A workshop pots small wound parts in batches. Its glue dispenser has a fixed nozzle, and an operator now pushes each part under it by hand, which is slow and leaves glue off centre. The workshop needs a floor-standing XY table that takes a tray of 28 parts and steps each one under the nozzle, with its controls in the same unit. The operator stands in front, changes trays by hand, starts the cycle and reads messages. The dispenser stands directly behind and exchanges a trigger and a done signal at 24 V. The room is dusty, at 10 to 35 °C, and glue drips. Live parts must be reachable only with a key.

| Item | Target or limit |
|---|---|
| Volume | 60 a year |
| Part | 52 × 56 × 62 mm, up to 0.35 kg; leads stand 6 mm out in front |
| Payload, tray included | 15 kg |
| Table speed | 400 mm/s |
| Step to the next part | at most 0.5 s |
| Nozzle to part centre | within 0.5 mm |
| Nozzle (given) | tip adjustable 850 to 1,100 mm above floor; arm reaches 400 mm forward |
| Floor space, doors shut, all travel | 1,300 wide × 900 deep mm |
| Height | 1,600 mm |
| Mass, empty | 130 kg |
| Emergency stop from full speed | within 50 mm |
| Push on the operator's controls | 150 N, any direction |
| Duty | 12 trays an hour, 4,000 h a year, 5 years |
| Supply | 220 V single phase, 1,000 W |
| Works cost | at most 9,000 euros |

The designer's answer:

**What 28 parts ask of the axes**

1. *Grid.* I lay the parts out 7 by 4. Columns at 59 mm leave 7 mm between parts. Rows at 76 mm leave 20 mm, of which the leads take 6. The nozzle must therefore reach 354 × 228 mm. Strokes of 400 and 300 mm leave 376 × 276 mm between limit sensors that trip 12 mm before each end.

2. *Time.* At 2 m/s² a 59 mm step takes 2 × √(0.059/2) = 0.34 s, and a 76 mm step 0.39 s. Parts would tip at 26/31 = 0.84 g, so 0.2 g is safe.

3. *Moving mass.* The table plate, carriage and payload come to about 22 kg, and with the bridge to about 35 kg. Acceleration needs 70 N at most.

**Carrying a wide table without tilt**

4. *Two lower modules, 566 mm apart.* One central module would be cheaper. But the table's edge runs out 446 mm from its middle, and its rails would be 59 mm apart, so any give in the guide blocks would appear about 15 times larger at that edge. Two modules turn the offset into plain weight.

5. *One motor for the pair.* A second servo would cost a motor, drive and screw, so the cost aim decides for one. With the table at the far side, the skewing moment is 2 × (22 × 0.522 + 13 × 0.283) = 30 N m. Blocks 68 mm apart on four rails take it with about 110 N each.

6. *Guides.* Each module has two 12 mm rails with two blocks each, rated 2.84 kN. The tray sits 67 mm behind the X carriage's middle, so the rear X rail carries (147 × 67 + 49 × 48)/59 + 98 = 305 N, of which the nearer block takes 188 N. I allow 300 N with acceleration.

7. *Bridge.* A 12.7 mm plate alone would sag 216 × 566³/(48 × 69,000 × 17,070) = 0.7 mm. The X module's U-shaped base is bolted along it with eight M6 screws and becomes the beam. I estimate 0.1 mm, to be measured.

**Driving it**

8. *Ball screw, 16 × 10 mm.* 400 mm/s needs 2,400 rpm from a 3,000 rpm motor; a 5 mm lead would need 4,800. A belt on a 100 mm pulley circumference would reflect 100 times the inertia to the motor and need a reducer.

9. *Motor.* A 400 W servo gives 2π × 1.27 × 0.9/0.01 = 718 N. That is far more than the load asks, and the end stops have to be built for it. Both axes share motor, coupling, bearings and blocks.

10. *Overrun.* The limits also open the drives' own overtravel inputs. Stopping within 7 mm takes 11.4 m/s², or 400 N of the 2,140 N peak for the moving mass; screw and rotor add their own share. Two polyurethane buffers wait at each end. The idle block's three M4 screws are of class 12.9, since a full-speed hit may put about 4.7 kN on the highest, an estimate to be checked by a crash test; its proof load is 8.5 kN.

**Glue above, screws below**

11. *Covers.* A fixed arched cover shields each module. The carriage's wings leave through side slots and rise past it on pads, so no bellows are needed. The slots stay open to fine dust; the blocks' wipers must cope.

**A tray that lands in one place**

12. The tray is lowered from above. Slopes 4 mm wide on guides and stops steer it onto a round and a diamond taper pin, which sit in hardened bushes with 0.03 mm play. The bushes fit the 19.6 mm web between the middle rows. Pockets 10 mm deep hold each part with 0.2 mm a side. Each side wall has a hand hole.

**Keeping the console out of the table's way**

13. The table sweeps from 504 mm left to 388 mm right of the cabinet's middle, so the console can't stand on the deck. Two beams carry a post 579 mm to the left. The console on it is turned 23° toward the operator.

14. A 150 N push at the console's top gives 98 N m at the post's foot, and 98,000/4,416 = 22 MPa in its 47.6 × 3 mm tube. Half of it bends the foot plate across the cable hole: 49,000/430 = 114 MPa. Both are S235, which yields at 235 MPa.

**Cabinet and floor**

15. *Frame.* Sawn 40 mm aluminium slot profile needs no welding fixture or stress relief. The deck is 15 mm aluminium faced on both sides, so the modules sit flat. In steel it would add 26 kg, which uses up nearly all of the mass limit's margin.

16. *Feet.* The loaded table runs out behind the frame, so the rear feet stand 150 mm behind the posts, which adds about 147 N m against tipping at 100 kg. Each foot has a lug for a floor anchor.

**Cables and stopping**

17. A chain of 41 mm bend radius takes the X motor's two cables and the sensor cable. These and the Y motor's two cables leave the cabinet by a split entry in the rear wall that lets their plugs through. Mains, dispenser and console cables have glands in the left wall.

18. The emergency stop brakes both axes at 4 m/s² at once; 0.15 s later it opens safe torque off and drops two contactors in series. Reset has its own button and starts nothing.

**Making, at 60 a year**

- Module bases and covers: two extrusion dies serve all three modules, about 96 m of base a year. Milling bases from solid bar would turn two thirds into chips. Rail seats, shoulders and dowel holes are milled in one set-up.
- End blocks, carriages, motor housings: milled 6061. Tongues on the end blocks fit between the rail shoulders and bring the bearings into line.
- Deck, bridge, table, nest plate: laser-cut 6061, then milled; the bridge's dowel holes square X to Y.
- Walls, door panels, console housing: laser-cut DC01, powder-coated. Console floor, post and post foot: S235, powder-coated. Cabinet floor and backplate: galvanised.
- Sensor hoods: folded 304.
- Bought: servos and drives, PLC, screen, safety relay, rails, screws, bearings, couplings, chain, locks, feet.

**Assembly and service**

1. Build the rear frame round its wall and fit the loaded backplate. Add the side rails, left wall and front frame. Each wall is wedged from inside once its frame is closed.
2. Fit beams, floor, feet and deck.
3. Build each drive on the bench, fit it into its base, and set the driven Y module on its dowels. Set the guiding module down loose, and fit the Y sensors.
4. Bolt the bridge to both carriages and run it end to end, so that it draws the loose guiding module parallel. Only then screw that module down.
5. Add the X module and its sensors, then the chain, table, console, wiring and doors.

Two keyed doors open the cabinet. The coupling's screws are reached through a window in the motor housing and two key holes in the finger guard.

**Check against the brief**

- Volume: met; only the extrusions need dies.
- 28 parts: met; the end rows and columns lie 4 mm or more inside the limits.
- Payload: met; the tray weighs about 3.8 kg, with parts 13.6 kg.
- Speed and step: speed met, 400 mm/s. A step's move takes at most 0.39 s; whether the axes settle in the 0.11 s left is to be timed under full payload.
- Nozzle to part centre: to be tested. Pocket and pin play use about 0.22 mm along each axis.
- Nozzle: met in height. Part tops are at 968 mm and leads at 974; the arm needs 360 mm, so the rear guard may stand at most 40 mm behind the Y motor, which its drawing has yet to show.
- Floor space: 1,181 × 786 mm without the table's guards, with the X motor, reset button, front feet and Y motor outermost; to be measured again with the guards in place.
- Height: met, 1,396 mm.
- Mass: about 100 kg estimated without the table's guards, to be weighed with them.
- Emergency stop: 0.4²/(2 × 4) = 20 mm plus reaction time, to be tested.
- Push: post and foot plate hold; beam joints and collar clamp to be tested.
- Duty: met for the guides by calculation. X travels about 400 km and Y about 110 km; at 600 N a block, which also covers weight and skew together on Y, they last (2,840/600)³ × 50 = 5,300 km if clean and greased; wear in dust is to be tested. The screws last (10,800/718)³ = 3,400 million turns even at 718 N; X needs 40 million. The cables in the chain are to be tested.
- Supply: 220 V met; the 1,000 W draw is to be tested.
- Keyed access: met for the cabinet. Both doors lock, but with plain screws a common hex key would still take off the floor, or the rail above the side door. So the outside screws of floor, deck, hinges, posts, cable entry and main switch are pin-in-hex ones, whose key is kept with the doors' keys. The motors' power plugs outside it unlatch by hand: they must be a type with touch-proof contacts, which isn't shown yet.
- Dispenser signals: to be tested; two relays on the interface board, which aren't drawn, pass trigger and done at 24 V by an M12 plug.
- Dust, drips and heat: to be tested. Through bare slots the cabinet's fan would blow the room's dust over the drives, so a filter mat covers its intake; the mat's cover snaps off from outside. The heat test is to be run with the mat on.
- Cost: not costed; bought parts, material and working hours must be added up against the 9,000 euros before release. One Y motor, shared drive parts and shared extrusions serve it.

Weak spots, all still open:

- Guarding of the table is missed. The table comes within 51 mm of the console post, so a hand can be trapped. Before release the table must get fixed guards, open only for the dispenser's arm, and a guard door in front that stays locked until both axes stand; its switch then bars any start by safe torque off, without dropping the contactors at every tray. Still to be worked out are where the guards stand and what carries them round the travel of table and X motor, how the tray is reached through the door, and the door's lock and wiring. The model still lacks these guards and their door.
- The unit should not run unanchored. The buyer must be asked whether the floor takes an M8 anchor at each foot.
- An overtravel stop exceeds 1 g, and parts may rock in their pockets. Staying below 0.84 g takes 9.7 of the 12 mm, before any reaction time, so the drives' ramp and the limits' places must be worked out anew.

design.py (build123d, millimetres) builds the pieces and their assembly, and ends with product, the parts list, where each made piece names the folder of its shop programs. Part 1 of 5:

FILE: design.py
"""Cabinet-mounted servo XY table that steps a tray of 28 parts under a glue dispenser."""

import math
from collections import defaultdict, namedtuple

from build123d import *


UP, DOWN, LEFT, RIGHT, FRONT, BACK = (0, 0, 1), (0, 0, -1), (-1, 0, 0), (1, 0, 0), (0, -1, 0), (0, 1, 0)
SIDES = (-1, 1)
ON = (Align.CENTER, Align.CENTER, Align.MIN)
UNDER = (Align.CENTER, Align.CENTER, Align.MAX)

# Metric screws, by thread; all that ride on an axis, and the fan's, go in with medium threadlocker
PITCH = {3: 0.5, 4: 0.7, 5: 0.8, 6: 1, 8: 1.25, 10: 1.5}
TAP_DRILL = {3: 2.5, 4: 3.3, 5: 4.2, 6: 5, 8: 6.8, 10: 8.5}
CLEARANCE = {3: 3.4, 4: 4.5, 5: 5.5, 6: 6.6, 8: 9}
COUNTERBORE = {3: 6.2, 4: 7.6, 5: 9.5, 8: 14}
COUNTERSINK = {3: 6.7, 4: 9, 5: 11.2}  # ISO 10642
CAP_HEAD = {3: (5.5, 2.5), 4: (7, 3), 5: (8.5, 4), 6: (10, 5), 8: (13, 6)}  # ISO 4762: head, key
BUTTON_HEAD = {3: (5.7, 2), 4: (7.6, 2.5), 5: (9.5, 3), 6: (10.5, 4), 8: (14, 5)}  # ISO 7380: head, key
CLINCH = {3: (4.2, 6.3, 1.5), 4: (5.4, 7.9, 2)}  # self-clinching nuts: hole, body, height
DOWEL_D, DOWEL_TIGHT, DOWEL_FREE, DOWEL_SLOT_L, DOWEL_SUNK = 5, 4.98, 5.03, 7, 9  # ISO 2338 m6

# Like holes. kind: drill, clear, countersink, ream, tap (through) or blind tap; out: the way their mouths face; sink: depth of the counterbore
Holes = namedtuple("Holes", "kind size out points depth sink", defaults=[0])
# The second dowel of a pair stands in a slot that points at the first; turn: its angle from x
DowelSlot = namedtuple("DowelSlot", "at turn depth")

# Slot profile 40 x 40, slot 8: a catalogue bar, sold anodised
PROFILE, PROFILE_R, CORE = 40, 2, 6.8
SLOT, SLOT_LIP, SLOT_ROOM, SLOT_SHOULDER, SLOT_DEEP = 8.2, 4.5, 20, 7, 12.2
CORNER_VOID, CORNER_WALL = 5.5, 2
HALF = PROFILE / 2
CORE_THREAD = 24
BRACKET_LEG, BRACKET_W, BRACKET_T, BRACKET_HOLE = 40, 38, 6, 22

# Cabinet
CABINET_W, CABINET_D = 700, 480
FRAME_TOP, POST_Z, LOW_RAIL_Z = 734, 40, 90  # heights above the floor
POST_X, POST_Y, TOP_RAIL_Z = CABINET_W / 2 - HALF, CABINET_D / 2 - HALF, FRAME_TOP - HALF
POST_L, RAIL_L, SIDE_RAIL_L = FRAME_TOP - POST_Z, CABINET_W - 2 * PROFILE, CABINET_D - 2 * PROFILE
OPENING_H, OPENING_Z = TOP_RAIL_Z - LOW_RAIL_Z - PROFILE, (TOP_RAIL_Z + LOW_RAIL_Z) / 2
BAY_W = (RAIL_L - PROFILE) / 2
FOOT_D, FOOT_H, FOOT_RIM, FOOT_FLATS, FOOT_HEX, FOOT_M, FOOT_STUD = 60, 16, 6, 14, 6, 10, 40
FOOT_LUG, FOOT_LUG_W = 42, 24  # takes an M8 floor anchor, which keeps the table under the nozzle
FOOT_PLATE_T, FOOT_STAY, FOOT_SPACER_D = 15.88, 80, 18
FOOT_OUT = {"Foot plate": 45, "Rear foot plate": 150}  # from the posts; further at the rear, where the table runs out
FOOT_PLATE_BOLTS = Holes("clear", 8, UP, [(0, y, FOOT_PLATE_T) for y in (0, -FOOT_STAY)], FOOT_PLATE_T)
FOOT_STAYS = [(s * POST_X, t * (POST_Y - FOOT_STAY)) for s in SIDES for t in SIDES]
RAIL_LEVELS = (LOW_RAIL_Z, TOP_RAIL_Z)
POST_BOLTS = Holes("clear", 8, FRONT, [(0, -HALF, z - POST_Z) for z in RAIL_LEVELS], PROFILE, 14)
POST_KEY_HOLES = Holes("drill", 7, LEFT, [(-HALF, 0, z - POST_Z) for z in RAIL_LEVELS], PROFILE)
POST_FOOT_TAP = Holes("blind tap", 8, DOWN, [(0, 0, 0)], CORE_THREAD)
UPRIGHT_BOLT = Holes("clear", 8, RIGHT, [(HALF, 0, RAIL_L / 2)], PROFILE, 14)

# Wall panels, each seen from outside about its middle
SHEET, PANEL_GRIP = 1.52, 8
GASKET_W, GASKET_SHORT = 7.6, 8  # wedge strips, rolled in from inside once the frame is closed
GLAND_HOLE = 16.2  # M16 cable gland
LEFT_GLANDS = {"mains": (-60, -250), "dispenser": (-110, -250), "buttons": (-128, 225), "screen": (-162, 225)}
ENTRY_AT, ENTRY_W, ENTRY_H, ENTRY_T, ENTRY_PITCH = (-250, 248), 98, 58, 17, 12  # split cable entry
ENTRY_CUT, ENTRY_SCREWS = (65, 36), (83, 32)  # cut-out of an industrial connector B10; the cables' plugs pass it
ENTRY_WAYS = ("y power", "y encoder", "x sensors", "x power", "x encoder")
RISER_Y, CORD_D, CORD_OUT, CORD_CLIP_YS = -45, 7.5, 6, (-60, 40, 140)  # the upright duct and the mains cord's clips
FAN_AT, FAN, FAN_T, FAN_FLANGE, FAN_PITCH, FAN_BORE = (70, -190), 80, 25, 4, 71.5, 76.4
MAT, MAT_T, MAT_FRAME, MAT_FRAME_T, MAT_CATCH, MAT_COVER_T = 62, 6, 82, 2, 0.5, 1.5  # the filter over the fan's intake slots
ISOLATOR_AT, ISOLATOR, ISOLATOR_PITCH, ISOLATOR_COVERS = (LEFT_GLANDS["mains"][0], 210), 48, 36, 70
VENT_AT, VENT_L, VENT_W, VENT_PITCH = (70, 235), 60, 4, 8
PANEL_EARTHS, FLOOR_EARTH = {"Front": (0, -210), "Rear": (-200, -145), "Left": (-150, -210)}, (-230, 40)
FLOOR_SCREWS = [(s * 200, t * POST_Y) for s in SIDES for t in SIDES] + [(s * POST_X, 0) for s in SIDES]

# Doors: x from the handle's edge, y inward, z from the middle
DOOR_GAP, DOOR_BAR = 2, 30
DOOR_T, DOOR_WALL, DOOR_BACK, DOOR_GROOVE, DOOR_PANEL_PLAY, DOOR_EARTH_IN, DOOR_EARTH_Z = 13.6, 2, 3.2, 6, 1.2, 70, -210
DOOR_H, FRONT_DOOR_W, SIDE_DOOR_W = OPENING_H - 2 * DOOR_GAP, BAY_W - 2 * DOOR_GAP, SIDE_RAIL_L - 2 * DOOR_GAP
DOOR_BOX = DOOR_BAR - DOOR_GROOVE
DOOR_SWING = 172  # until the screw heads of a hinge's two leaves meet
KEY_T, KEY_W, KEY_LEG, KEY_SCREW, BACKING_L, KEEPER_X = 7.94, 19.4, 58, 45, 56, 21
HINGE_Z, HINGE_H, HINGE_T, HINGE_OUT, HINGE_KNUCKLE, HINGE_PIN = 200, 50, 5, 6, 11, 5
HINGE_PITCH, FRAME_LEAF, DOOR_LEAF, DOOR_LEAF_HOLE = 28, 36, 27, 15
HANDLE_Z, HANDLE_PITCH, HANDLE_W, HANDLE_OUT, HANDLE_T = 106, 96, 14, 28, 8
CATCH_PITCH, CATCH_H, STRIKE_PITCH, STRIKE_T, STRIKE_IN = 35, 18, 31, 1.2, 9
LOCK_X, LOCK_Z, LOCK_D, LOCK_FLATS, LOCK_PLUG, LOCK_SQUARE = 47, -50, 22, 20, 14, 8  # quarter-turn lock M22
CAM_W, CAM_T, CAM_LAP, CAM_DEEP = 19, 3, 8, PROFILE - DOOR_WALL + 0.3  # its cam reaches behind the post
HINGE_HOLES = Holes("clear", 5, FRONT, [(s * HINGE_Z + t * HINGE_PITCH / 2, 0, DOOR_GAP / 2 - DOOR_LEAF_HOLE) for s in SIDES for t in SIDES], DOOR_WALL)
HANDLE_HOLES = Holes("clear", 4, FRONT, [(HANDLE_Z + s * HANDLE_PITCH / 2, 0, -DOOR_BAR / 2) for s in SIDES], DOOR_WALL)
HANDLE_ACCESS = Holes("drill", 8.5, BACK, [(x, DOOR_T, z) for x, _, z in HANDLE_HOLES.points], DOOR_BACK)
BACKING_TAPS = Holes("tap", 5, UP, [(s * HINGE_PITCH / 2, DOOR_LEAF_HOLE - (DOOR_GAP + DOOR_BOX) / 2, KEY_T) for s in (-1, 0, 1)], KEY_T)
KEEPER_TAP = Holes("tap", 3, UP, [(KEEPER_X, 0, KEY_T)], KEY_T)
KEEPER_HOLES = Holes("countersink", 3, FRONT, [(s * HINGE_Z + KEEPER_X, 0, -DOOR_BOX / 2) for s in SIDES], DOOR_WALL)  # a screw under each hinge keeps its backing in place
STILE_EARTH = Holes("clear", 5, BACK, [(HINGE_Z, DOOR_T, DOOR_GAP / 2 - DOOR_LEAF_HOLE)], DOOR_BACK)
STRIKE_TAPS = Holes("tap", 3, BACK, [(s * STRIKE_PITCH / 2, DOOR_T, -STRIKE_IN) for s in SIDES], DOOR_BACK)
KEY_TAPS = Holes("tap", 4, UP, [(KEY_SCREW, DOOR_BOX / 2, KEY_T), (DOOR_BOX / 2, KEY_SCREW, KEY_T)], KEY_T)

# Linear module: x from the idle block toward the motor, z from the underside
MODULE_W, MODULE_H, SCREW_Z = 96, 62, 34
X_BASE_L, X_STROKE = 650, 400
Y_BASE_L, Y_STROKE = 475, 300
WALL_H, WALL_T, WALL_GROOVES = 42, 4, (14, 25)
TROUGH_W, TROUGH_Z, SEAT_Z, SHOULDER_Z, RAIL_Y = 42, 7, 18, 20.5, 29.5
COVER_T, COVER_W, COVER_FLAT, COVER_R, COVER_EDGE_Z = 3, 88, 40, 50, 53.5
COVER_SCREW_X, COVER_SCREW_Y = 9, 14
IDLE_T, DRIVE_T, END_LIP, END_SIDE_H = 20, 26, 5, 48
COVER_LAP = IDLE_T - END_LIP - 0.3
PORT_Y, PORT_ZS = 40, (7, 16.5)
BASE_SCREW_Y, X_BASE_SCREWS, Y_BASE_SCREWS = 13, (40, 240, 500, 620), (40, 300, 400)
X_BASE_DOWELS, Y_BASE_DOWELS = (70, 540), (70, 370)
TONGUE_L, TONGUE_W, TONGUE_H = 3, 5, 10  # an end block's two tongues lie on the rail seats, between their shoulders
BUFFER_D, BUFFER_L, BUFFER_Y, BUFFER_Z, BUFFER_STUD = 12, 20, 33, 37, 8  # a pair at each end

# Miniature profile rail 12 and its block
GUIDE_W, GUIDE_H, GUIDE_WAIST, GUIDE_PITCH, GUIDE_SINK, GUIDE_SHORT = 12, 8, 10, 25, 4.5, 20
BLOCK_W, BLOCK_L, BLOCK_STEEL, BLOCK_H, BLOCK_GAP, BLOCK_HOLES, BLOCK_THREAD = 27, 34.7, 21.7, 13, 3, (15, 20), 3.5
BLOCK_XS = (-42, 26)
X_GUIDE_L, Y_GUIDE_L = 545, 445

# Ball screw 16 x 10 with its nut and bearings
SCREW_D, LEAD, JOURNAL_D, JOURNAL_L, JOURNAL_THREAD, STUB_D, STUB_L, TAIL_L = 16, 10, 12, 30, 11, 10, 13, 11
CIRCLIP_GROOVE = 9.6  # DIN 471
NUT_D, NUT_L, NUT_FLANGE, NUT_FLATS, NUT_FLANGE_T, NUT_PCD = 28, 57, 48, 40, 10, 38
FIXED_D, FLOATING_D, BEARING_W, BEARING_LIP_D = 28, 26, 8, 24  # bearings 7001 and 6000
FLOATING_DEEP, FLOATING_RELIEF_D, FLOATING_RELIEF, FLOATING_IN = 11, 20, 15, 1
PILOT_D, CAP_T, CAP_SPIGOT, CAP_PCD, FIT = 50, 5, 6.5, 38, 0.04
CAP_GAP = 0.5  # the cap stands clear of the block, so that its screws (0.8 N m) clamp the outer rings
SHOULDER_X = DRIVE_T + CAP_GAP - CAP_SPIGOT - 2 * BEARING_W
SPACER_D, SPACER_BORE, SPACER_L, LOCK_NUT_L = 17, 12.1, 5, 8
COUPLING_D, COUPLING_L, COUPLING_HUB, COUPLING_SCREW, COUPLING_SEAT = 34, 38, 12.5, 11.5, 6  # each shaft ends with its hub
COUPLING_SPACER, COUPLING_DISCS, COUPLING_BORE = 6, 1, 19
# Parallel keys to DIN 6885 A: section, length, and the keyway's depth in the shaft and in the hub
Key = namedtuple("Key", "size length shaft hub")
STUB_KEY, MOTOR_KEY, KEY_END = Key(3, 8, 1.8, 1.4), Key(5, 16, 3, 2.3), 2.5
LEAD_IN = 0.5

# Servo motor with a 60 mm flange, and its housing
MOTOR, MOTOR_PCD, MOTOR_SHAFT, MOTOR_SHAFT_L = 60, 70, 14, 30
MOTOR_FLANGE, MOTOR_STATOR_END, MOTOR_SHIELD_END = 8, 66, 80
MOTOR_L, ENCODER = 112, 52  # the encoder's end
MOTOR_SOCKETS = [(-MOTOR / 2, -4, 58), (-ENCODER / 2, 12, 100)]
SOCKET_OUT, PLUG_L = 14, 10
HOUSING, HOUSING_L, HOUSING_R, WINDOW_L, WINDOW_W, WINDOW_R, WINDOW_Z = 60, 64, 4, 48, 30, 6, 31
GUARD_D, GUARD_WALL, GUARD_L, GUARD_Z, GUARD_SCREW = 48.3, 1.6, 51, 8.5, 6  # keeps fingers off the coupling
COUPLING_Z = SHOULDER_X + JOURNAL_L + 0.5 - DRIVE_T
COUPLING_SCREW_ZS = (COUPLING_HUB / 2, COUPLING_L - COUPLING_HUB / 2)
GUARD_WAY = Vector(BACK).rotate(Axis.Z, -30)
GUARD_KEY_HOLES = Holes("drill", 7, tuple(GUARD_WAY), [tuple(GUARD_WAY * GUARD_D / 2 + (0, 0, COUPLING_Z + z - GUARD_Z)) for z in COUPLING_SCREW_ZS], 2 * GUARD_WALL)
GUARD_TAP = Holes("tap", 4, FRONT, [(0, -HOUSING / 2, WINDOW_Z)], 5.5)

CARRIAGE_L, CARRIAGE_W, WING_L, WING_W, WING_R = 120, 85, 100, 120, 6
CARRIAGE_Z, WING_Z, WING_TOP, HUMP_W, HUMP_TOP, PAD_W, PAD_TOP = SEAT_Z + BLOCK_H, 43, 52, 48, 57, 13, 66
WEB_T, WEB_W, WEB_Z, TUNNEL_W, TUNNEL_TOP, NUT_BORE_L = 16, 39, 15, 29, 48.5, 24
PAD_SCREW_X, PAD_SCREW_Y, BLOCK_SCREW_Z = 38, 54, 48
RIB_L, RIB_H, RIB_Y = 92, 2.5, RAIL_Y - BLOCK_W / 2  # reference edge for the blocks of one rail
STOP_POST_L = 40  # at X's idle end
X_MIDDLE, Y_MIDDLE = STOP_POST_L + BUFFER_L + (CARRIAGE_L + X_STROKE) / 2, BUFFER_L + (CARRIAGE_L + Y_STROKE) / 2  # of the strokes
LONG_POST_L = X_BASE_L - 2 * X_MIDDLE + STOP_POST_L  # the flag has 9 mm left in the right hood when these buffers are met
SHORT_POST_L = Y_BASE_L - 2 * Y_MIDDLE  # longer than the ball nut and its screws stand out of the carriage


def square_on(circle):
    """Four points at 45 degrees on a bolt circle."""
    return [(s * circle / math.sqrt(8), t * circle / math.sqrt(8)) for s in SIDES for t in SIDES]


PORTS = [(s * PORT_Y, z) for z in PORT_ZS for s in (1, -1)]
PAD_SCREWS = [(s * PAD_SCREW_X, t * PAD_SCREW_Y) for s in SIDES for t in SIDES]
HOUSING_SCREWS = [(s * 26, t * 18) for s in SIDES for t in SIDES]
BLOCK_SCREW_XS = [x + s * BLOCK_HOLES[0] / 2 for x in BLOCK_XS for s in SIDES]
IDLE_BOLTS = Holes("clear", 4, LEFT, [(-IDLE_T, y, z) for y, z in PORTS[:3]], IDLE_T, 5)  # screws of class 12.9, 4 N m
IDLE_COVER_TAPS = Holes("blind tap", 3, UP, [(-COVER_SCREW_X, s * COVER_SCREW_Y, MODULE_H - COVER_T) for s in SIDES], 7)
IDLE_BUFFER_TAPS = Holes("blind tap", 4, RIGHT, [(0, s * BUFFER_Y, BUFFER_Z) for s in SIDES], 10)
DRIVE_BOLTS = Holes("clear", 4, RIGHT, [(DRIVE_T, y, z) for y, z in PORTS], DRIVE_T, 5)
DRIVE_COVER_TAPS = Holes("blind tap", 3, UP, [(COVER_SCREW_X, s * COVER_SCREW_Y, MODULE_H - COVER_T) for s in SIDES], 7)
DRIVE_BUFFER_TAPS = Holes("blind tap", 4, LEFT, [(0, s * BUFFER_Y, BUFFER_Z) for s in SIDES], 10)
DRIVE_CAP_TAPS = Holes("blind tap", 4, RIGHT, [(DRIVE_T, y, SCREW_Z + z) for y, z in square_on(CAP_PCD)], 8.5)
DRIVE_HOUSING_BOLTS = Holes("clear", 4, LEFT, [(0, y, SCREW_Z + z) for y, z in HOUSING_SCREWS], DRIVE_T, 5)
CAP_BOLTS = Holes("clear", 4, UP, [(x, y, CAP_T) for x, y in square_on(CAP_PCD)], CAP_T)
HOUSING_TAPS = Holes("blind tap", 4, DOWN, [(x, y, 0) for x, y in HOUSING_SCREWS], 11)
MOTOR_TAPS = Holes("blind tap", 5, UP, [(x, y, HOUSING_L) for x, y in square_on(MOTOR_PCD)], 14)
NUT_TAPS = Holes("blind tap", 5, RIGHT, [(CARRIAGE_L / 2, y, SCREW_Z + z) for y, z in square_on(NUT_PCD)], 11.5)
INNER_BLOCK_BOLTS = Holes("clear", 3, UP, [(x, s * (RAIL_Y - BLOCK_HOLES[1] / 2), HUMP_TOP) for x in BLOCK_SCREW_XS for s in SIDES], HUMP_TOP - CARRIAGE_Z, HUMP_TOP - BLOCK_SCREW_Z)
OUTER_BLOCK_BOLTS = Holes("clear", 3, UP, [(x, s * (RAIL_Y + BLOCK_HOLES[1] / 2), WING_TOP) for x in BLOCK_SCREW_XS for s in SIDES], WING_TOP - CARRIAGE_Z, WING_TOP - BLOCK_SCREW_Z)
PAD_TAPS = Holes("tap", 5, UP, [(x, y, PAD_TOP) for x, y in PAD_SCREWS], PAD_TOP - WING_Z)
PAD_DOWELS = Holes("ream", DOWEL_TIGHT, UP, [(0, s * PAD_SCREW_Y, PAD_TOP) for s in SIDES], PAD_TOP - WING_Z)

# The stack of axes
DECK_T, BRIDGE_T, BRIDGE_W, TABLE_T = 15, 12.7, 100, 9.53  # deck and bridge plate are faced on both sides
GUIDE_MODULE_X, DRIVEN_MODULE_X, Y_START, X_START = -302, 264, -186, -378
BRIDGE_Y, TABLE_X = 6, -17
DECK_Z = FRAME_TOP + DECK_T
BRIDGE_Z = DECK_Z + PAD_TOP
X_MODULE_Z = BRIDGE_Z + BRIDGE_T
TABLE_Z = X_MODULE_Z + PAD_TOP
BRIDGE_X, BRIDGE_SPAN = (GUIDE_MODULE_X + DRIVEN_MODULE_X) / 2, DRIVEN_MODULE_X - GUIDE_MODULE_X
BRIDGE_L = BRIDGE_SPAN + WING_W
X_RANGE = [X_START + X_MIDDLE + s * X_STROKE / 2 - TABLE_X for s in SIDES]
Y_RANGE = [Y_START + Y_MIDDLE + s * Y_STROKE / 2 - BRIDGE_Y for s in SIDES]
SPEED, RAMP = 400, 2000  # mm/s, and mm/s2 at every start and stop of the cycle
FIRST_SHOT = (X_RANGE[1] - 23, Y_RANGE[1] - 16)  # where the axes stand with the first part under the nozzle

# Sensors, their hoods and flags
THIN, THIN_R, FLAG_SLOT = 1.52, 1.6, 7.5
LIMIT_LEAD, HOME_LEAD = 12, 21  # a limit trips so far before its buffer, and home so far before the limit
X_FLAG_W, X_FLAG_DROP = 34, 56
Y_FLAG_W, Y_FLAG_DROP, FLAG_HOLE, FLAG_PITCH = 54, 45, 11, 20
FLAG_FOOT, FLAG_FOOT_T, FLAG_T, BLADE_T, BLADE_L = 17.462, 6, 4.5, 2, 9  # the X flag's foot stays clear of the carriage's pad
FLAG_OFF = (FLAG_T - BLADE_T) / 2
FLAG_BOLTS = Holes("clear", 4, UP, [(s * FLAG_PITCH / 2, FLAG_HOLE, 0) for s in SIDES], FLAG_FOOT_T)
X_FLAG_OUT, Y_FLAG_X = 30, 194
SENSOR_W, SENSOR_H, SENSOR_FOOT, SENSOR_PITCH, SENSOR_HOLE_X, SENSOR_LEAD, SENSOR_END = 25, 15.5, 4, 19, 7, 13, 15
X_HOOD_OUT, X_HOOD_H, X_HOOD_FLANGE, X_HOOD_SCREW_Z, X_HOOD_SCREW_IN, X_HOOD_SLOT_Z = 48, 30, 42, 37, 9, 7
X_HOOD_SHELF, X_HOOD_CABLE, X_HOOD_TIE, X_HOOD_HEEL_Z = 14, 9, 6, 11
LEFT_HOOD_X, LEFT_HOOD_L, RIGHT_HOOD_X, RIGHT_HOOD_L = -263, 88, 141, 66
LEFT_SENSORS = [TABLE_X + X_RANGE[0] - X_FLAG_W / 2 + LIMIT_LEAD + ahead - LEFT_HOOD_X for ahead in (0, HOME_LEAD)]
RIGHT_SENSOR = TABLE_X + X_RANGE[1] + X_FLAG_W / 2 - LIMIT_LEAD - RIGHT_HOOD_X
CLIP_XS, CLIP_OUT, CLIP_Z = (LEFT_HOOD_X + 30, RIGHT_HOOD_X + 24), 4, 6  # the sensor cable's clips under the hoods
JUNCTION_XS, JUNCTION_L, JUNCTION_PITCH, JUNCTION_SCREWS, SENSOR_PLUG_L = (LEFT_HOOD_X - 20, RIGHT_HOOD_X - 10), 26, 8.5, 8, 8
JUNCTION_WAYS = [(1, 0), (1, 1), (1, 2), (-1, 0)]  # end and level of each socket: the line in, two sensors, the line out
JUNCTION_TAPS = Holes("blind tap", 3, FRONT, [(x + s * JUNCTION_SCREWS / 2 - X_START, -MODULE_W / 2, CLIP_Z) for x in JUNCTION_XS for s in SIDES], 9)
Y_HOOD_L, Y_HOOD_H, Y_HOOD_NEAR, Y_HOOD_FAR, Y_HOOD_FOOT, Y_HOOD_SLOT_Z = 75, 37, 16, 29, 12, 19
Y_HOOD_YS = (-120, 189)
Y_HOOD_SCREWS = [(s * (Y_HOOD_L / 2 + 7), y) for s in SIDES for y in (19, -7)]
SENSOR_BLOCK_L, SENSOR_BLOCK_W, SENSOR_BLOCK_H, Y_HOOD_LIP = 68, 28.575, 12.7, 11
Y_SENSORS = [BRIDGE_Y + Y_RANGE[0] - Y_FLAG_W / 2 + LIMIT_LEAD + ahead - Y_HOOD_YS[0] for ahead in (0, HOME_LEAD)]
Y_HOOD_SENSORS = list(zip(Y_HOOD_YS, (Y_SENSORS, Y_SENSORS[1:])))  # limit and home in front, limit at the rear
Y_LEAD_XS = (213.5, 210)  # the front sensors' leads run back along the driven module
Y_LEAD_HOLES = [(207, 130), (202, 112), (173, Y_HOOD_YS[1])]  # the grommets' flanges stay clear of the rear rail and the backplate
SENSOR_BLOCK_BOLTS = Holes("clear", 4, UP, [(s * 28, 0, SENSOR_BLOCK_H) for s in SIDES], SENSOR_BLOCK_H)
SENSOR_TAPS = Holes("tap", 3, UP, [(x - SENSOR_HOLE_X, s * SENSOR_PITCH / 2, SENSOR_BLOCK_H) for x in Y_SENSORS for s in SIDES], SENSOR_BLOCK_H)
HOOD_TAPS = Holes("tap", 3, FRONT, [(x + s * (length / 2 - X_HOOD_SCREW_IN) - X_START, -MODULE_W / 2, X_HOOD_SCREW_Z)
                                    for x, length in ((LEFT_HOOD_X, LEFT_HOOD_L), (RIGHT_HOOD_X, RIGHT_HOOD_L)) for s in SIDES], WALL_T)

# Cable chain 15 x 20 inside, bend radius 40
CHAIN_X, CHAIN_BEND_Y, CHAIN_W, CHAIN_H, CHAIN_INNER_W, CHAIN_WALL, CHAIN_PIN = 330, -140, 31, 20, 20.5, 2.5, 6
CHAIN_TURN, CHAIN_PLAY, LOWER_LINKS, BEND_LINKS, UPPER_LINKS, RESTING_LINKS = 30, 4, 9, 6, 3, 4
CHAIN_CLAMP_AT, CHAIN_CLAMP_PITCH, CHAIN_CLAMP_H = 20, 25, 10
CHAIN_BRACKET_T, FLEX_CABLE, CLAMP_SQUEEZE = 3.04, 5.4, 0.6
CHAIN_R = (X_MODULE_Z + CHAIN_BRACKET_T - DECK_Z) / 2
CHAIN_PITCH = 2 * CHAIN_R * math.sin(math.radians(CHAIN_TURN / 2))
CHAIN_FIXED_Y, CHAIN_MOVING_Y = CHAIN_BEND_Y + LOWER_LINKS * CHAIN_PITCH, CHAIN_BEND_Y + UPPER_LINKS * CHAIN_PITCH
CHAIN_BRACKET_Y = CHAIN_MOVING_Y + CHAIN_CLAMP_AT
CHAIN_BRACKET_SCREWS = [(-25, 24), (-25, 104)]
CHAIN_BRACKET_TAPS = Holes("tap", 3, UP, [(s * CHAIN_CLAMP_PITCH / 2, 0, CHAIN_BRACKET_T) for s in SIDES], CHAIN_BRACKET_T)

# Deck
DECK_SCREWS = [(x, -POST_Y) for x in (-261, -94, 94, 261)] + [(0, y) for y in (-140, 0, 140)] + [(x, POST_Y) for x in (-220, -94, 94)]
DECK_BOLTS = Holes("clear", 6, UP, [(x, y, DECK_T) for x, y in DECK_SCREWS], DECK_T)
DECK_MODULE_TAPS = Holes("tap", 6, UP, [(x + s * BASE_SCREW_Y, Y_START + y, DECK_T) for x in (GUIDE_MODULE_X, DRIVEN_MODULE_X) for y in Y_BASE_SCREWS for s in SIDES], DECK_T)
DECK_BLOCK_TAPS = Holes("tap", 4, UP, [(Y_FLAG_X, y + p[0], DECK_T) for y in Y_HOOD_YS for p in SENSOR_BLOCK_BOLTS.points], DECK_T)
DECK_HOOD_TAPS = Holes("blind tap", 3, UP, [(Y_FLAG_X - b, y + a, DECK_T) for y in Y_HOOD_YS for a, b in Y_HOOD_SCREWS], 9)
DECK_CHAIN_TAPS = Holes("blind tap", 3, UP, [(CHAIN_X + s * CHAIN_CLAMP_PITCH / 2, CHAIN_FIXED_Y + CHAIN_CLAMP_AT, DECK_T) for s in SIDES], 9)
DECK_EARTH = Holes("blind tap", 5, DOWN, [(-200, 150, 0)], 10)
DECK_CABLE_HOLES = Holes("drill", 8, UP, [(x, y, DECK_T) for x, y in Y_LEAD_HOLES], DECK_T)
DECK_DOWELS = Holes("ream", DOWEL_TIGHT, UP, [(DRIVEN_MODULE_X, Y_START + y, DECK_T) for y in Y_BASE_DOWELS], DECK_T)

# Bridge plate, about its middle
BRIDGE_BOLTS = Holes("clear", 5, UP, [(s * BRIDGE_SPAN / 2 + b, a, BRIDGE_T) for s in SIDES for a, b in PAD_SCREWS], BRIDGE_T, 6)
BRIDGE_DOWEL = Holes("ream", DOWEL_FREE, UP, [(BRIDGE_SPAN / 2 + PAD_SCREW_Y, 0, BRIDGE_T)], BRIDGE_T)
BRIDGE_SLOT = DowelSlot((BRIDGE_SPAN / 2 - PAD_SCREW_Y, 0, BRIDGE_T), 0, BRIDGE_T)
BRIDGE_MODULE_DOWELS = Holes("ream", DOWEL_TIGHT, UP, [(X_START + x - BRIDGE_X, 0, BRIDGE_T) for x in X_BASE_DOWELS], BRIDGE_T)
BRIDGE_MODULE_TAPS = Holes("tap", 6, UP, [(X_START + x - BRIDGE_X, s * BASE_SCREW_Y, BRIDGE_T) for x in X_BASE_SCREWS for s in SIDES], BRIDGE_T)
BRIDGE_FLAG_TAPS = Holes("tap", 4, UP, [(Y_FLAG_X - FLAG_HOLE - BRIDGE_X, s * FLAG_PITCH / 2, BRIDGE_T) for s in SIDES], BRIDGE_T)
BRIDGE_BRACKET_TAPS = Holes("tap", 4, UP, [(CHAIN_X + x - BRIDGE_X, CHAIN_BRACKET_Y + y - BRIDGE_Y, BRIDGE_T) for x, y in CHAIN_BRACKET_SCREWS], BRIDGE_T)

# Table and tray, about the middle of the X carriage
TABLE_W, TABLE_FRONT, TABLE_BACK = 492, -150, 246
TRAY_W, TRAY_D, TRAY_Y, TRAY_PLAY = 446, 312, 67, 0.5
NEST_T, TRAY_END_T, TRAY_SIDE_T, TRAY_SIDE_H = 12.7, 4.76, 14.287, 41.275
TRAY_H, NEST_D = NEST_T + TRAY_SIDE_H, TRAY_D - 2 * TRAY_END_T
COLUMNS, ROWS, COLUMN_PITCH, ROW_PITCH = 7, 4, 59, 76
PART_W, PART_D, PART_H, PART_R, PART_WELL = 52, 56, 62, 7, 3
POCKET_DEEP, POCKET_PLAY = 10, 0.2
# The tray is lowered from above: the slopes of guides and stops bring it over two taper pins, which locate it
SLOPE_W, SLOPE_ANGLE, SLOPE_CORNER = 4, 30, 1
LOCATOR_D, LOCATOR_PLAY, LOCATOR_LAND, LOCATOR_H, LOCATOR_TIP, LOCATOR_SHANK = 8, 0.03, 3.5, 9, 2, 8
LOCATOR_XS, BUSH_D, BUSH_TIGHT, BUSH_L = [s * 2.5 * COLUMN_PITCH for s in SIDES], 12, 11.98, 10  # DIN 179 A
GRIP_L, GRIP_H, GRIP_R, GRIP_Z = 100, 24, 10, 17  # a hand hole in each side wall
DARK_PARTS = [(0, 3), (1, 2), (5, 2), (4, 1)]
WALL_SCREW_X, WALL_SCREW_ZS, NEST_SCREW_X = 217, (26, 48), 213
STOP_L, STOP_LEG, STOP_H, STOP_R = 60, 22, 35, 2
TRAY_GUIDE_L, TRAY_GUIDE_W, TRAY_GUIDE_Y, TRAY_GUIDE_PITCH = 150, 22, TRAY_Y, 100
STOP_RELIEF = Holes("drill", 12, DOWN, [(-3, -3, 0)], STOP_H)  # clears the tray's corner
STOP_TAPS = Holes("blind tap", 5, DOWN, [(12, -25, 0), (-25, 12, 0)], 12)
TRAY_GUIDE_BOLTS = Holes("countersink", 5, UP, [(TRAY_GUIDE_W / 2, s * TRAY_GUIDE_PITCH / 2, TABLE_T) for s in SIDES], TABLE_T)
STOP_X, STOP_Y = TRAY_W / 2 + TRAY_PLAY, TRAY_Y + TRAY_D / 2 + TRAY_PLAY
TABLE_BOLTS = Holes("countersink", 5, UP, [(x, y, TABLE_T) for x, y in PAD_SCREWS], TABLE_T)
TABLE_DOWEL = Holes("ream", DOWEL_FREE, UP, [(0, PAD_SCREW_Y, TABLE_T)], TABLE_T)
TABLE_SLOT = DowelSlot((0, -PAD_SCREW_Y, TABLE_T), 90, TABLE_T)
TABLE_LOCATORS = Holes("ream", DOWEL_TIGHT, UP, [(x, TRAY_Y, TABLE_T) for x in LOCATOR_XS], TABLE_T)
NEST_BUSHES = Holes("ream", BUSH_TIGHT, UP, [(x, 0, NEST_T) for x in LOCATOR_XS], NEST_T)
TABLE_PIN = Holes("ream", DOWEL_TIGHT, UP, [(0, TRAY_Y - TRAY_D / 2 - TRAY_PLAY - DOWEL_D / 2, TABLE_T)], TABLE_T)
TABLE_FLAG_TAPS = Holes("tap", 4, UP, [(s * FLAG_PITCH / 2, FLAG_HOLE - MODULE_W / 2 - X_FLAG_OUT, TABLE_T) for s in SIDES], TABLE_T)
TABLE_STOP_BOLTS = Holes("clear", 5, UP, [(s * (STOP_X + x), STOP_Y + y, TABLE_T) for s in SIDES for x, y, _ in STOP_TAPS.points], TABLE_T)
TABLE_GUIDE_TAPS = Holes("tap", 5, UP, [(s * (STOP_X + x), TRAY_GUIDE_Y + y, TABLE_T) for s in SIDES for x, y, _ in TRAY_GUIDE_BOLTS.points], TABLE_T)
TRAY_END_BOLTS = Holes("countersink", 4, UP, [(s * x, z, TRAY_END_T) for s in SIDES for x, z in [(NEST_SCREW_X, NEST_T / 2), *((WALL_SCREW_X, z) for z in WALL_SCREW_ZS)]], TRAY_END_T)
NEST_TAPS = [Holes("blind tap", 4, (0, t, 0), [(s * NEST_SCREW_X, t * NEST_D / 2, NEST_T / 2) for s in SIDES], 13) for t in SIDES]
TRAY_SIDE_TAPS = [Holes("blind tap", 4, (0, t, 0), [(WALL_SCREW_X - (TRAY_W - TRAY_SIDE_T) / 2, t * NEST_D / 2, z - NEST_T) for z in WALL_SCREW_ZS], 13) for t in SIDES]

# Outrigger, console post and collar
BEAM_L, BEAM_YS = 276, (70, POST_Y)
BEAM_BOLT = Holes("clear", 8, BACK, [(0, HALF, SIDE_RAIL_L / 2 + BEAM_YS[0])], PROFILE, 14)
MAST_X, MAST_Y, MAST_D, MAST_WALL, MAST_L = -579, sum(BEAM_YS) / 2, 47.625, 3, 403
MAST_FOOT_W, MAST_FOOT_D, MAST_FOOT_T, MAST_FOOT_PITCH = 94, 186, 6.35, 64
MAST_SCREWS = [(s * MAST_FOOT_PITCH / 2, y - MAST_Y) for s in SIDES for y in BEAM_YS]
CABLE_WAY = 30
COLLAR_D, COLLAR_L = 62, 55
COLLAR_BORE, COLLAR_SOCKET, COLLAR_PCD = 48.5, 40, 46
COLLAR_TAPS = Holes("blind tap", 5, UP, [(x, y, COLLAR_L) for x, y in square_on(COLLAR_PCD)], 10.5)
COLLAR_WAYS = [(math.cos(math.radians(a)), math.sin(math.radians(a))) for a in (-45, 75)]
COLLAR_CLAMP_TAPS = [Holes("tap", 6, (x, y, 0), [(x * COLLAR_D / 2, y * COLLAR_D / 2, 26)], 8) for x, y in COLLAR_WAYS]
COLLAR_Z = FRAME_TOP + MAST_FOOT_T + MAST_L - COLLAR_SOCKET

# Console, about the post
CONSOLE_W, CONSOLE_H, CONSOLE_TURN, CONSOLE_R, LEDGE_Z, LEDGE_BACK, LEDGE_SLOPE, SCREEN_LEAN = 206, 238, 23, 3, 69, -8, 10, 10
CONSOLE_D, CONSOLE_LIP, CONSOLE_FLOOR_T, CONSOLE_FLOOR_R, CONSOLE_FLOOR_LIP, CONSOLE_EARTH = 140, 26, 4.76, 5, 34, (-65, 30)
BACK_SCREW_X, BACK_SCREW_ZS = 80, (25, CONSOLE_H - 17)
OPERATOR_HOLE, OPERATOR_D, OPERATOR_PITCH, OPERATOR_IN, BEZEL_D, BEZEL_H = 22.3, 22, 45, 30, 25, 12  # 22 mm operators, IEC 60947-5-1
BUTTON_D, BUTTON_TRAVEL, MUSHROOM_D, MUSHROOM_TOP = 20, 4, 36, 25
RESET_AT = (42, 65)  # the safety circuit's reset button, in the left wall
SCREEN_W, SCREEN_H, SCREEN_T, SCREEN_UP, GLASS_W, GLASS_H = 180, 126, 6, 88, 146, 82
SCREEN_CUT_W, SCREEN_CUT_H, SCREEN_DEEP, SCREEN_CLAMP_Y, SCREEN_CLAMP_Z = 170, 116, 32, 38, -12

# Backplate, seen from the doors about its middle
BACKPLATE_X, BACKPLATE_W, BACKPLATE_H, BACKPLATE_T = -55, 490, 660, 1.9
BACKPLATE_SCREWS = [(s * 215, z - OPENING_Z) for s in SIDES for z in RAIL_LEVELS]
DIN_W, DIN_H, DIN_L, DIN_YS = 35, 7.5, 420, (215, 20)  # top-hat rail, EN 60715
DUCT, DUCT_L, DUCT_WALL, DUCT_BEAD, DUCT_PITCH, DUCT_YS = 40, 456, 1.5, 0.7, 20, (115, -75)
DIN_SCREW_XS, TOP_LANE = (-200, 0, 200), 285
Device = namedtuple("Device", "x y w h d poles")
BREAKER, FILTER = Device(-170, DIN_YS[0], 36, 82, 70, 2), Device(-90, DIN_YS[0], 45, 90, 60, 3)
CONTACTORS, SUPPLY = [Device(x, DIN_YS[0], 54, 82, 86, 5) for x in (-10, 54)], Device(140, DIN_YS[0], 55, 90, 100, 5)
SAFETY_RELAY, PLC = Device(-110, DIN_YS[1], 45, 100, 110, 8), Device(-10, DIN_YS[1], 130, 90, 75, 16)
TERMINALS, FUSES = Device(100, DIN_YS[1], 62, 50, 42, 12), Device(170, DIN_YS[1], 32, 66, 56, 4)
DRIVER_W, DRIVER_H, DRIVER_D, DRIVER_PITCH, DRIVER_Y, DRIVER_XS = 54, 160, 135, 172, -200, (50, 150)
DRIVER_SOCKETS = {"power": -45, "encoder": 0}
BOARD_AT, BOARD_W, BOARD_H, BOARD_T, BOARD_LIFT = (-120, -160), 70, 56, 1.6, 10
BOARD_HOLES = [(s * 30, t * 23) for s in SIDES for t in SIDES]
BOARD_TERMINAL_Y = 21
EARTH_AT, EARTH_BAR_AT, EARTH_BAR_PITCH, EARTH_BAR_W, EARTH_BAR_H = (-200, -250), (-110, -250), 104, 9, 9
EARTH_WAYS = [(k - 5.5) * 7 for k in range(12)]
LUG_T, LUG_L, LUG_BARREL, TOOTHED_T = 0.8, 11.3, 4, 0.6
BACKPLATE_NUTS = {
    3: [(BOARD_AT[0] + x, BOARD_AT[1] + y) for x, y in BOARD_HOLES],
    4: [*((x, y) for y in (*DIN_YS, *DUCT_YS) for x in DIN_SCREW_XS), *((x, DRIVER_Y + s * DRIVER_PITCH / 2) for x in DRIVER_XS for s in SIDES),
        *((EARTH_BAR_AT[0] + s * EARTH_BAR_PITCH / 2, EARTH_BAR_AT[1]) for s in SIDES)]}


def core_taps(length):
    return [Holes("blind tap", 8, DOWN, [(0, 0, 0)], CORE_THREAD), Holes("blind tap", 8, UP, [(0, 0, length)], CORE_THREAD)]


def key_holes(length):
    return Holes("clear", 4, BACK, [(s * (length / 2 - KEY_SCREW), DOOR_T, -DOOR_BOX / 2) for s in SIDES], DOOR_BACK)


def guide_holes(guide):
    count = (guide - GUIDE_SHORT) // GUIDE_PITCH + 1
    return [(k - (count - 1) / 2) * GUIDE_PITCH for k in range(count)]


def base_holes(length, middle, guide, screws, dowels):
    """Rail threads, mounting holes, the dowel's hole, and the threads in both ends."""
    return [Holes("tap", 3, UP, [(middle + s * x, s * RAIL_Y, SEAT_Z) for s in SIDES for x in guide_holes(guide)], 7.5),
            Holes("clear", 6, UP, [(x, s * BASE_SCREW_Y, TROUGH_Z) for x in screws for s in SIDES], TROUGH_Z),
            Holes("ream", DOWEL_FREE, UP, [(dowels[1], 0, TROUGH_Z)], TROUGH_Z),
            Holes("blind tap", 4, LEFT, [(0, y, z) for y, z in PORTS], 12),
            Holes("blind tap", 4, RIGHT, [(length, y, z) for y, z in PORTS], 12)]


def base_slot(dowels):
    return DowelSlot((dowels[0], 0, TROUGH_Z), 0, TROUGH_Z)


def cover_holes(length):
    return Holes("clear", 3, UP, [(x, s * COVER_SCREW_Y, MODULE_H) for x in (-COVER_SCREW_X, length + COVER_SCREW_X) for s in SIDES], COVER_T)


# The machined holes of each piece
HOLES = {
    "Post": [POST_BOLTS, POST_KEY_HOLES, POST_FOOT_TAP],
    "Front rail": [*core_taps(RAIL_L), UPRIGHT_BOLT],
    "Rear rail": core_taps(RAIL_L),
    "Side rail": core_taps(SIDE_RAIL_L),
    "Outrigger rail": [*core_taps(SIDE_RAIL_L), BEAM_BOLT],
    "Outrigger beam": core_taps(BEAM_L)[:1],
    "Upright": core_taps(OPENING_H),
    "Hinge stile": [key_holes(DOOR_H), HINGE_HOLES, KEEPER_HOLES, STILE_EARTH],
    "Lock stile": [key_holes(DOOR_H), HANDLE_ACCESS, HANDLE_HOLES, STRIKE_TAPS],
    "Front door rail": [key_holes(FRONT_DOOR_W)],
    "Side door rail": [key_holes(SIDE_DOOR_W)],
    "Corner key": [KEY_TAPS],
    "Hinge backing": [BACKING_TAPS, KEEPER_TAP],
    "Deck": [DECK_BOLTS, DECK_MODULE_TAPS, DECK_BLOCK_TAPS, DECK_HOOD_TAPS, DECK_CHAIN_TAPS, DECK_CABLE_HOLES, DECK_DOWELS, DECK_EARTH],
    **{piece: [FOOT_PLATE_BOLTS, Holes("tap", FOOT_M, UP, [(0, out, FOOT_PLATE_T)], FOOT_PLATE_T)] for piece, out in FOOT_OUT.items()},
    "Backplate": [Holes("drill", CLINCH[size][0], UP, [(x, y, 0) for x, y in points], BACKPLATE_T) for size, points in BACKPLATE_NUTS.items()],
    "X base": [*base_holes(X_BASE_L, X_MIDDLE, X_GUIDE_L, X_BASE_SCREWS, X_BASE_DOWELS), HOOD_TAPS, JUNCTION_TAPS],
    "Y base": base_holes(Y_BASE_L, Y_MIDDLE, Y_GUIDE_L, Y_BASE_SCREWS, Y_BASE_DOWELS),
    "X cover": [cover_holes(X_BASE_L)],
    "Y cover": [cover_holes(Y_BASE_L)],
    "Idle block": [IDLE_BOLTS, IDLE_COVER_TAPS, IDLE_BUFFER_TAPS],
    "Drive block": [DRIVE_BOLTS, DRIVE_COVER_TAPS, DRIVE_BUFFER_TAPS, DRIVE_CAP_TAPS, DRIVE_HOUSING_BOLTS],
    "Bearing cap": [CAP_BOLTS],
    "Motor housing": [HOUSING_TAPS, MOTOR_TAPS, GUARD_TAP],
    "Coupling guard": [GUARD_KEY_HOLES],
    "Carriage": [INNER_BLOCK_BOLTS, OUTER_BLOCK_BOLTS, PAD_TAPS, PAD_DOWELS, NUT_TAPS],
    "Bridge plate": [BRIDGE_BOLTS, BRIDGE_DOWEL, BRIDGE_MODULE_DOWELS, BRIDGE_MODULE_TAPS, BRIDGE_FLAG_TAPS, BRIDGE_BRACKET_TAPS],
    "X flag": [FLAG_BOLTS],
    "Y flag": [FLAG_BOLTS],
    "Sensor block": [SENSOR_BLOCK_BOLTS, SENSOR_TAPS],
    "Chain bracket": [CHAIN_BRACKET_TAPS],
    "Table plate": [TABLE_BOLTS, TABLE_DOWEL, TABLE_PIN, TABLE_LOCATORS, TABLE_FLAG_TAPS, TABLE_STOP_BOLTS, TABLE_GUIDE_TAPS],
    "Corner stop": [STOP_TAPS, STOP_RELIEF],
    "Tray guide": [TRAY_GUIDE_BOLTS],
    "Nest plate": [*NEST_TAPS, NEST_BUSHES],
    "Tray side": TRAY_SIDE_TAPS,
    "Tray end": [TRAY_END_BOLTS],
    "Collar": [COLLAR_TAPS, *COLLAR_CLAMP_TAPS],
}


# ---------------------------------------------------------------- Features that many pieces share

def seat(at, out=UP, along=None):
    """A place on a face: z out of the face, x along it."""
    return Plane(at, x_dir=along, z_dir=out).location


def drilled_depth(holes):
    """A blind thread is drilled two pitches deeper than it is tapped."""
    return holes.depth + 2 * PITCH[holes.size]


def drill(groups):
    """Cuts groups of holes into the piece that is being built."""
    for holes in groups:
        with Locations(*[seat(point, holes.out) for point in holes.points]):
            d = CLEARANCE[holes.size] if holes.kind in ("clear", "countersink") else holes.size
            Cylinder(d / 2, holes.depth, align=UNDER, mode=Mode.SUBTRACT)
            if holes.sink:
                Cylinder(COUNTERBORE[holes.size] / 2, holes.sink, align=UNDER, mode=Mode.SUBTRACT)
            if holes.kind == "countersink":
                Cone(d / 2, COUNTERSINK[holes.size] / 2, (COUNTERSINK[holes.size] - d) / 2, align=UNDER, mode=Mode.SUBTRACT)
            if holes.kind == "blind tap":
                Cylinder(TAP_DRILL[holes.size] / 2, drilled_depth(holes), align=UNDER, mode=Mode.SUBTRACT)


def dowel_slot(slot):
    """Cuts a dowel's slot into the piece that is being built."""
    with BuildSketch(Plane(slot.at)) as outline:
        SlotOverall(DOWEL_SLOT_L, DOWEL_FREE, rotation=slot.turn)
    extrude(outline.sketch, amount=-slot.depth, mode=Mode.SUBTRACT)


def bore(at, out, d, depth):
    """Cuts a seat with its lead-in into the piece that is being built."""
    with Locations(seat(at, out)):
        Cylinder(d / 2, depth, align=UNDER, mode=Mode.SUBTRACT)
        Cone(d / 2, d / 2 + LEAD_IN, LEAD_IN, align=UNDER, mode=Mode.SUBTRACT)


def folded(plane, points, thickness, radius):
    """The section of a bent sheet, from the corners of its middle line."""
    with BuildSketch(plane) as section:
        with BuildLine():
            FilletPolyline(*points, radius=radius + thickness / 2)
        trace(line_width=thickness)
    return section.sketch


# ---------------------------------------------------------------- Cabinet

def profile_section():
    floor = SLOT_ROOM / 2 - (SLOT_DEEP - SLOT_SHOULDER)
    flank = [(HALF, SLOT / 2), (HALF - SLOT_LIP, SLOT / 2), (HALF - SLOT_LIP, SLOT_ROOM / 2), (HALF - SLOT_SHOULDER, SLOT_ROOM / 2), (HALF - SLOT_DEEP, floor)]
    with BuildSketch() as section:
        RectangleRounded(PROFILE, PROFILE, PROFILE_R)
        with PolarLocations(0, 4):
            Polygon(*flank, *[(x, -y) for x, y in reversed(flank)], align=None, mode=Mode.SUBTRACT)
        apart = PROFILE - 2 * CORNER_WALL - CORNER_VOID
        with GridLocations(apart, apart, 2, 2):
            RectangleRounded(CORNER_VOID, CORNER_VOID, 1, mode=Mode.SUBTRACT)
        Circle(CORE / 2, mode=Mode.SUBTRACT)
    return section.sketch


def profile(length, holes=()):
    with BuildPart() as bar:
        extrude(profile_section(), amount=length)
        drill(holes)
    return bar.part


def make_post():
    return profile(POST_L, HOLES["Post"])


def make_front_rail():
    return profile(RAIL_L, HOLES["Front rail"])


def make_rear_rail():
    return profile(RAIL_L, HOLES["Rear rail"])


def make_side_rail():
    return profile(SIDE_RAIL_L, HOLES["Side rail"])


def make_upright():
    return profile(OPENING_H, HOLES["Upright"])


def make_outrigger_beam():
    return profile(BEAM_L, HOLES["Outrigger beam"])


def make_outrigger_rail():
    return profile(SIDE_RAIL_L, HOLES["Outrigger rail"])


def foot_plate(piece):
    """Screwed to the post and to the side rail, so that it can't turn."""
    out = FOOT_OUT[piece]
    with BuildPart() as plate:
        with BuildSketch(), Locations((0, (out - FOOT_STAY) / 2)):
            RectangleRounded(PROFILE, out + FOOT_STAY + 3 * FOOT_M, 8)
        extrude(amount=FOOT_PLATE_T)
        drill(HOLES[piece])
    return plate.part


def make_foot_plate():
    return foot_plate("Foot plate")


def make_rear_foot_plate():
    return foot_plate("Rear foot plate")


def make_front_panel():
    with BuildPart() as panel:
        Box(BAY_W + 2 * PANEL_GRIP, OPENING_H + 2 * PANEL_GRIP, SHEET, align=UNDER)
    return panel.part

def make_rear_panel():
    with BuildPart() as panel:
        Box(RAIL_L + 2 * PANEL_GRIP, OPENING_H + 2 * PANEL_GRIP, SHEET, align=UNDER)
        with Locations(ENTRY_AT):
            Box(*ENTRY_CUT, SHEET, align=UNDER, mode=Mode.SUBTRACT)
            with GridLocations(*ENTRY_SCREWS, 2, 2):
                Hole(CLEARANCE[4] / 2)
        with Locations(*[(ENTRY_AT[0], RISER_Y + along) for along in DIN_SCREW_XS]):
            Hole(CLINCH[4][0] / 2)
    return panel.part


def make_left_panel():
    with BuildPart() as panel:
        with BuildSketch():
            Rectangle(SIDE_RAIL_L + 2 * PANEL_GRIP, OPENING_H + 2 * PANEL_GRIP)
            with Locations(*LEFT_GLANDS.values()):
                Circle(GLAND_HOLE / 2, mode=Mode.SUBTRACT)
            for at, count in ((FAN_AT, 8), (VENT_AT, 16)):  # air in below, out above
                with Locations(at), GridLocations(VENT_PITCH, 0, count, 1):
                    SlotOverall(VENT_L, VENT_W, rotation=90, mode=Mode.SUBTRACT)
            for at, pitch in ((FAN_AT, FAN_PITCH), (ISOLATOR_AT, ISOLATOR_PITCH)):
                with Locations(at), GridLocations(pitch, pitch, 2, 2):
                    Circle(CLEARANCE[4] / 2, mode=Mode.SUBTRACT)
            with Locations(ISOLATOR_AT):
                Circle(5, mode=Mode.SUBTRACT)
        extrude(amount=-SHEET)
    return panel.part


def make_floor_panel():
    with BuildPart() as panel:
        with BuildSketch():
            Rectangle(CABINET_W - 4, CABINET_D - 4)
            with GridLocations(2 * POST_X, 2 * POST_Y, 2, 2):
                RectangleRounded(PROFILE + 2, PROFILE + 2, PROFILE_R, mode=Mode.SUBTRACT)
            with Locations(*FLOOR_SCREWS):
                Circle(CLEARANCE[6] / 2, mode=Mode.SUBTRACT)
            with Locations(*FOOT_STAYS):
                Circle(FOOT_SPACER_D / 2 + 1, mode=Mode.SUBTRACT)
            with Locations(FLOOR_EARTH):
                Circle(CLEARANCE[5] / 2, mode=Mode.SUBTRACT)
        extrude(amount=-SHEET)
    return panel.part


def make_backplate():
    with BuildPart() as plate:
        with BuildSketch():
            RectangleRounded(BACKPLATE_W, BACKPLATE_H, 5)
            with Locations((BRACKET_LEG / 2 - BACKPLATE_X, BACKPLATE_H / 2)):  # clears the middle rail and its bracket
                RectangleRounded(PROFILE + BRACKET_LEG + 10, 2 * PROFILE + 6, 3, mode=Mode.SUBTRACT)
            with Locations(*BACKPLATE_SCREWS):
                Circle(CLEARANCE[6] / 2, mode=Mode.SUBTRACT)
            with Locations(EARTH_AT):
                Circle(CLEARANCE[5] / 2, mode=Mode.SUBTRACT)
        extrude(amount=-BACKPLATE_T)
        drill(HOLES["Backplate"])
    return plate.part


def make_deck():
    with BuildPart() as deck:
        Box(CABINET_W, CABINET_D, DECK_T, align=ON)
        fillet(deck.edges().filter_by(Axis.Z), PROFILE_R)
        drill(HOLES["Deck"])
    return deck.part


def make_interface_board():
    with BuildPart() as board:
        Box(BOARD_W, BOARD_H, BOARD_T, align=ON)
        with Locations(*BOARD_HOLES):
            Hole(1.6)
    return board.part


# ---------------------------------------------------------------- Doors

def door_section():
    """A box for the corner keys, and two lips for the panel."""
    with BuildSketch(Plane.YZ) as section:
        with Locations((0, -DOOR_BOX)):
            Rectangle(DOOR_T, DOOR_BOX, align=Align.MIN)
        with Locations((DOOR_WALL, DOOR_WALL - DOOR_BOX)):
            Rectangle(DOOR_T - DOOR_WALL - DOOR_BACK, DOOR_BOX - 2 * DOOR_WALL, align=Align.MIN, mode=Mode.SUBTRACT)
        with Locations((0, -DOOR_BAR), (2 * DOOR_WALL, -DOOR_BAR)):
            Rectangle(DOOR_WALL, DOOR_GROOVE, align=Align.MIN)
    return section.sketch


def door_bar(length, holes):
    with BuildPart() as bar:
        extrude(door_section(), amount=length / 2, both=True)
        with BuildSketch(Plane.XZ):  # mitres
            Trapezoid(length, DOOR_BAR, 45, rotation=180, align=(Align.CENTER, Align.MIN))
        extrude(amount=-DOOR_T, mode=Mode.INTERSECT)
        drill(holes)
    return bar.part


def make_hinge_stile():
    return door_bar(DOOR_H, HOLES["Hinge stile"])


def make_lock_stile():
    return door_bar(DOOR_H, HOLES["Lock stile"])


def make_front_door_rail():
    return door_bar(FRONT_DOOR_W, HOLES["Front door rail"])


def make_side_door_rail():
    return door_bar(SIDE_DOOR_W, HOLES["Side door rail"])


def make_corner_key():
    inset = (DOOR_BOX - KEY_W) / 2
    with BuildPart() as key:
        with BuildSketch() as outline:
            with Locations((inset, inset)):
                Rectangle(KEY_LEG, KEY_W, align=Align.MIN)
                Rectangle(KEY_W, KEY_LEG, align=Align.MIN)
            chamfer([v for v in outline.vertices() if max(v.X, v.Y) > KEY_LEG], 2)
        extrude(amount=KEY_T)
        drill(HOLES["Corner key"])
    return key.part


def make_hinge_backing():  # slides into the stile and takes the hinge's screws
    with BuildPart() as backing:
        Box(BACKING_L, KEY_W, KEY_T, align=ON)
        chamfer(backing.edges().filter_by(Axis.Z), 2)
        drill(HOLES["Hinge backing"])
    return backing.part


def lock_section(play=0):
    with BuildSketch() as section:
        Circle((LOCK_D + play) / 2)
        Rectangle(LOCK_FLATS + play, 2 * LOCK_D, mode=Mode.INTERSECT)
    return section.sketch


def door_panel(width):
    with BuildPart() as panel:
        with BuildSketch():
            Rectangle(width - 2 * DOOR_BOX - DOOR_PANEL_PLAY, DOOR_H - 2 * DOOR_BOX - DOOR_PANEL_PLAY)
            with Locations((LOCK_X - width / 2, LOCK_Z)):
                add(lock_section(0.4), mode=Mode.SUBTRACT)
        extrude(amount=-SHEET)
    return panel.part


def make_front_door_panel():
    return door_panel(FRONT_DOOR_W)


def make_side_door_panel():
    return door_panel(SIDE_DOOR_W)


# ---------------------------------------------------------------- Linear modules

def base_section(stock=0):
    """A U with a trough for the screw, and a raised seat with a shoulder for each rail; stock: on underside, seats and shoulders."""
    foot = (Align.CENTER, Align.MIN)
    with BuildSketch(Plane.YZ) as section:
        with Locations((0, -stock)):
            Rectangle(MODULE_W, WALL_H + stock, align=foot)
        chamfer(section.vertices().group_by(Axis.Y)[-1], 1)
        for width, z in ((TROUGH_W, TROUGH_Z), (2 * (RAIL_Y - stock) + GUIDE_W, SEAT_Z + stock), (MODULE_W - 2 * WALL_T, SHOULDER_Z)):
            with Locations((0, z)):
                Rectangle(width, WALL_H, align=foot, mode=Mode.SUBTRACT)
        with Locations(*[(s * (RAIL_Y + 1), TROUGH_Z) for s in SIDES]):
            RectangleRounded(10, 7, 1.5, mode=Mode.SUBTRACT)
        with Locations(*[(s * MODULE_W / 2, z) for s in SIDES for z in WALL_GROOVES]):
            Rectangle(2, 2.5, mode=Mode.SUBTRACT)
    return section.sketch


def module_base(length, holes, dowels):
    with BuildPart() as base:
        extrude(base_section(), amount=length)
        drill(holes)
        dowel_slot(base_slot(dowels))
    return base.part


def make_x_base():
    return module_base(X_BASE_L, HOLES["X base"], X_BASE_DOWELS)


def make_y_base():
    return module_base(Y_BASE_L, HOLES["Y base"], Y_BASE_DOWELS)


def arch(inset, width, flank):
    """The cover's crown, inset under its outside and cut off at a width; flank leads from there down to the underside."""
    radius, top = COVER_R - inset, MODULE_H - inset
    edge = (width / 2, top - radius + math.sqrt(radius**2 - ((width - COVER_FLAT) / 2) ** 2))
    with BuildSketch() as outline:
        with BuildLine():
            Polyline(edge, *flank, (0, flank[-1][1]), (0, top), (COVER_FLAT / 2, top))
            RadiusArc((COVER_FLAT / 2, top), edge, radius)
        make_face()
        mirror(about=Plane.YZ)
    return outline.sketch


def cover_section():
    inner = COVER_W - 2 * COVER_T
    with BuildSketch(Plane.YZ) as section:
        add(arch(0, COVER_W, [(COVER_W / 2, COVER_EDGE_Z)]))
        add(arch(COVER_T, inner, [(inner / 2, COVER_EDGE_Z)]), mode=Mode.SUBTRACT)
    return section.sketch
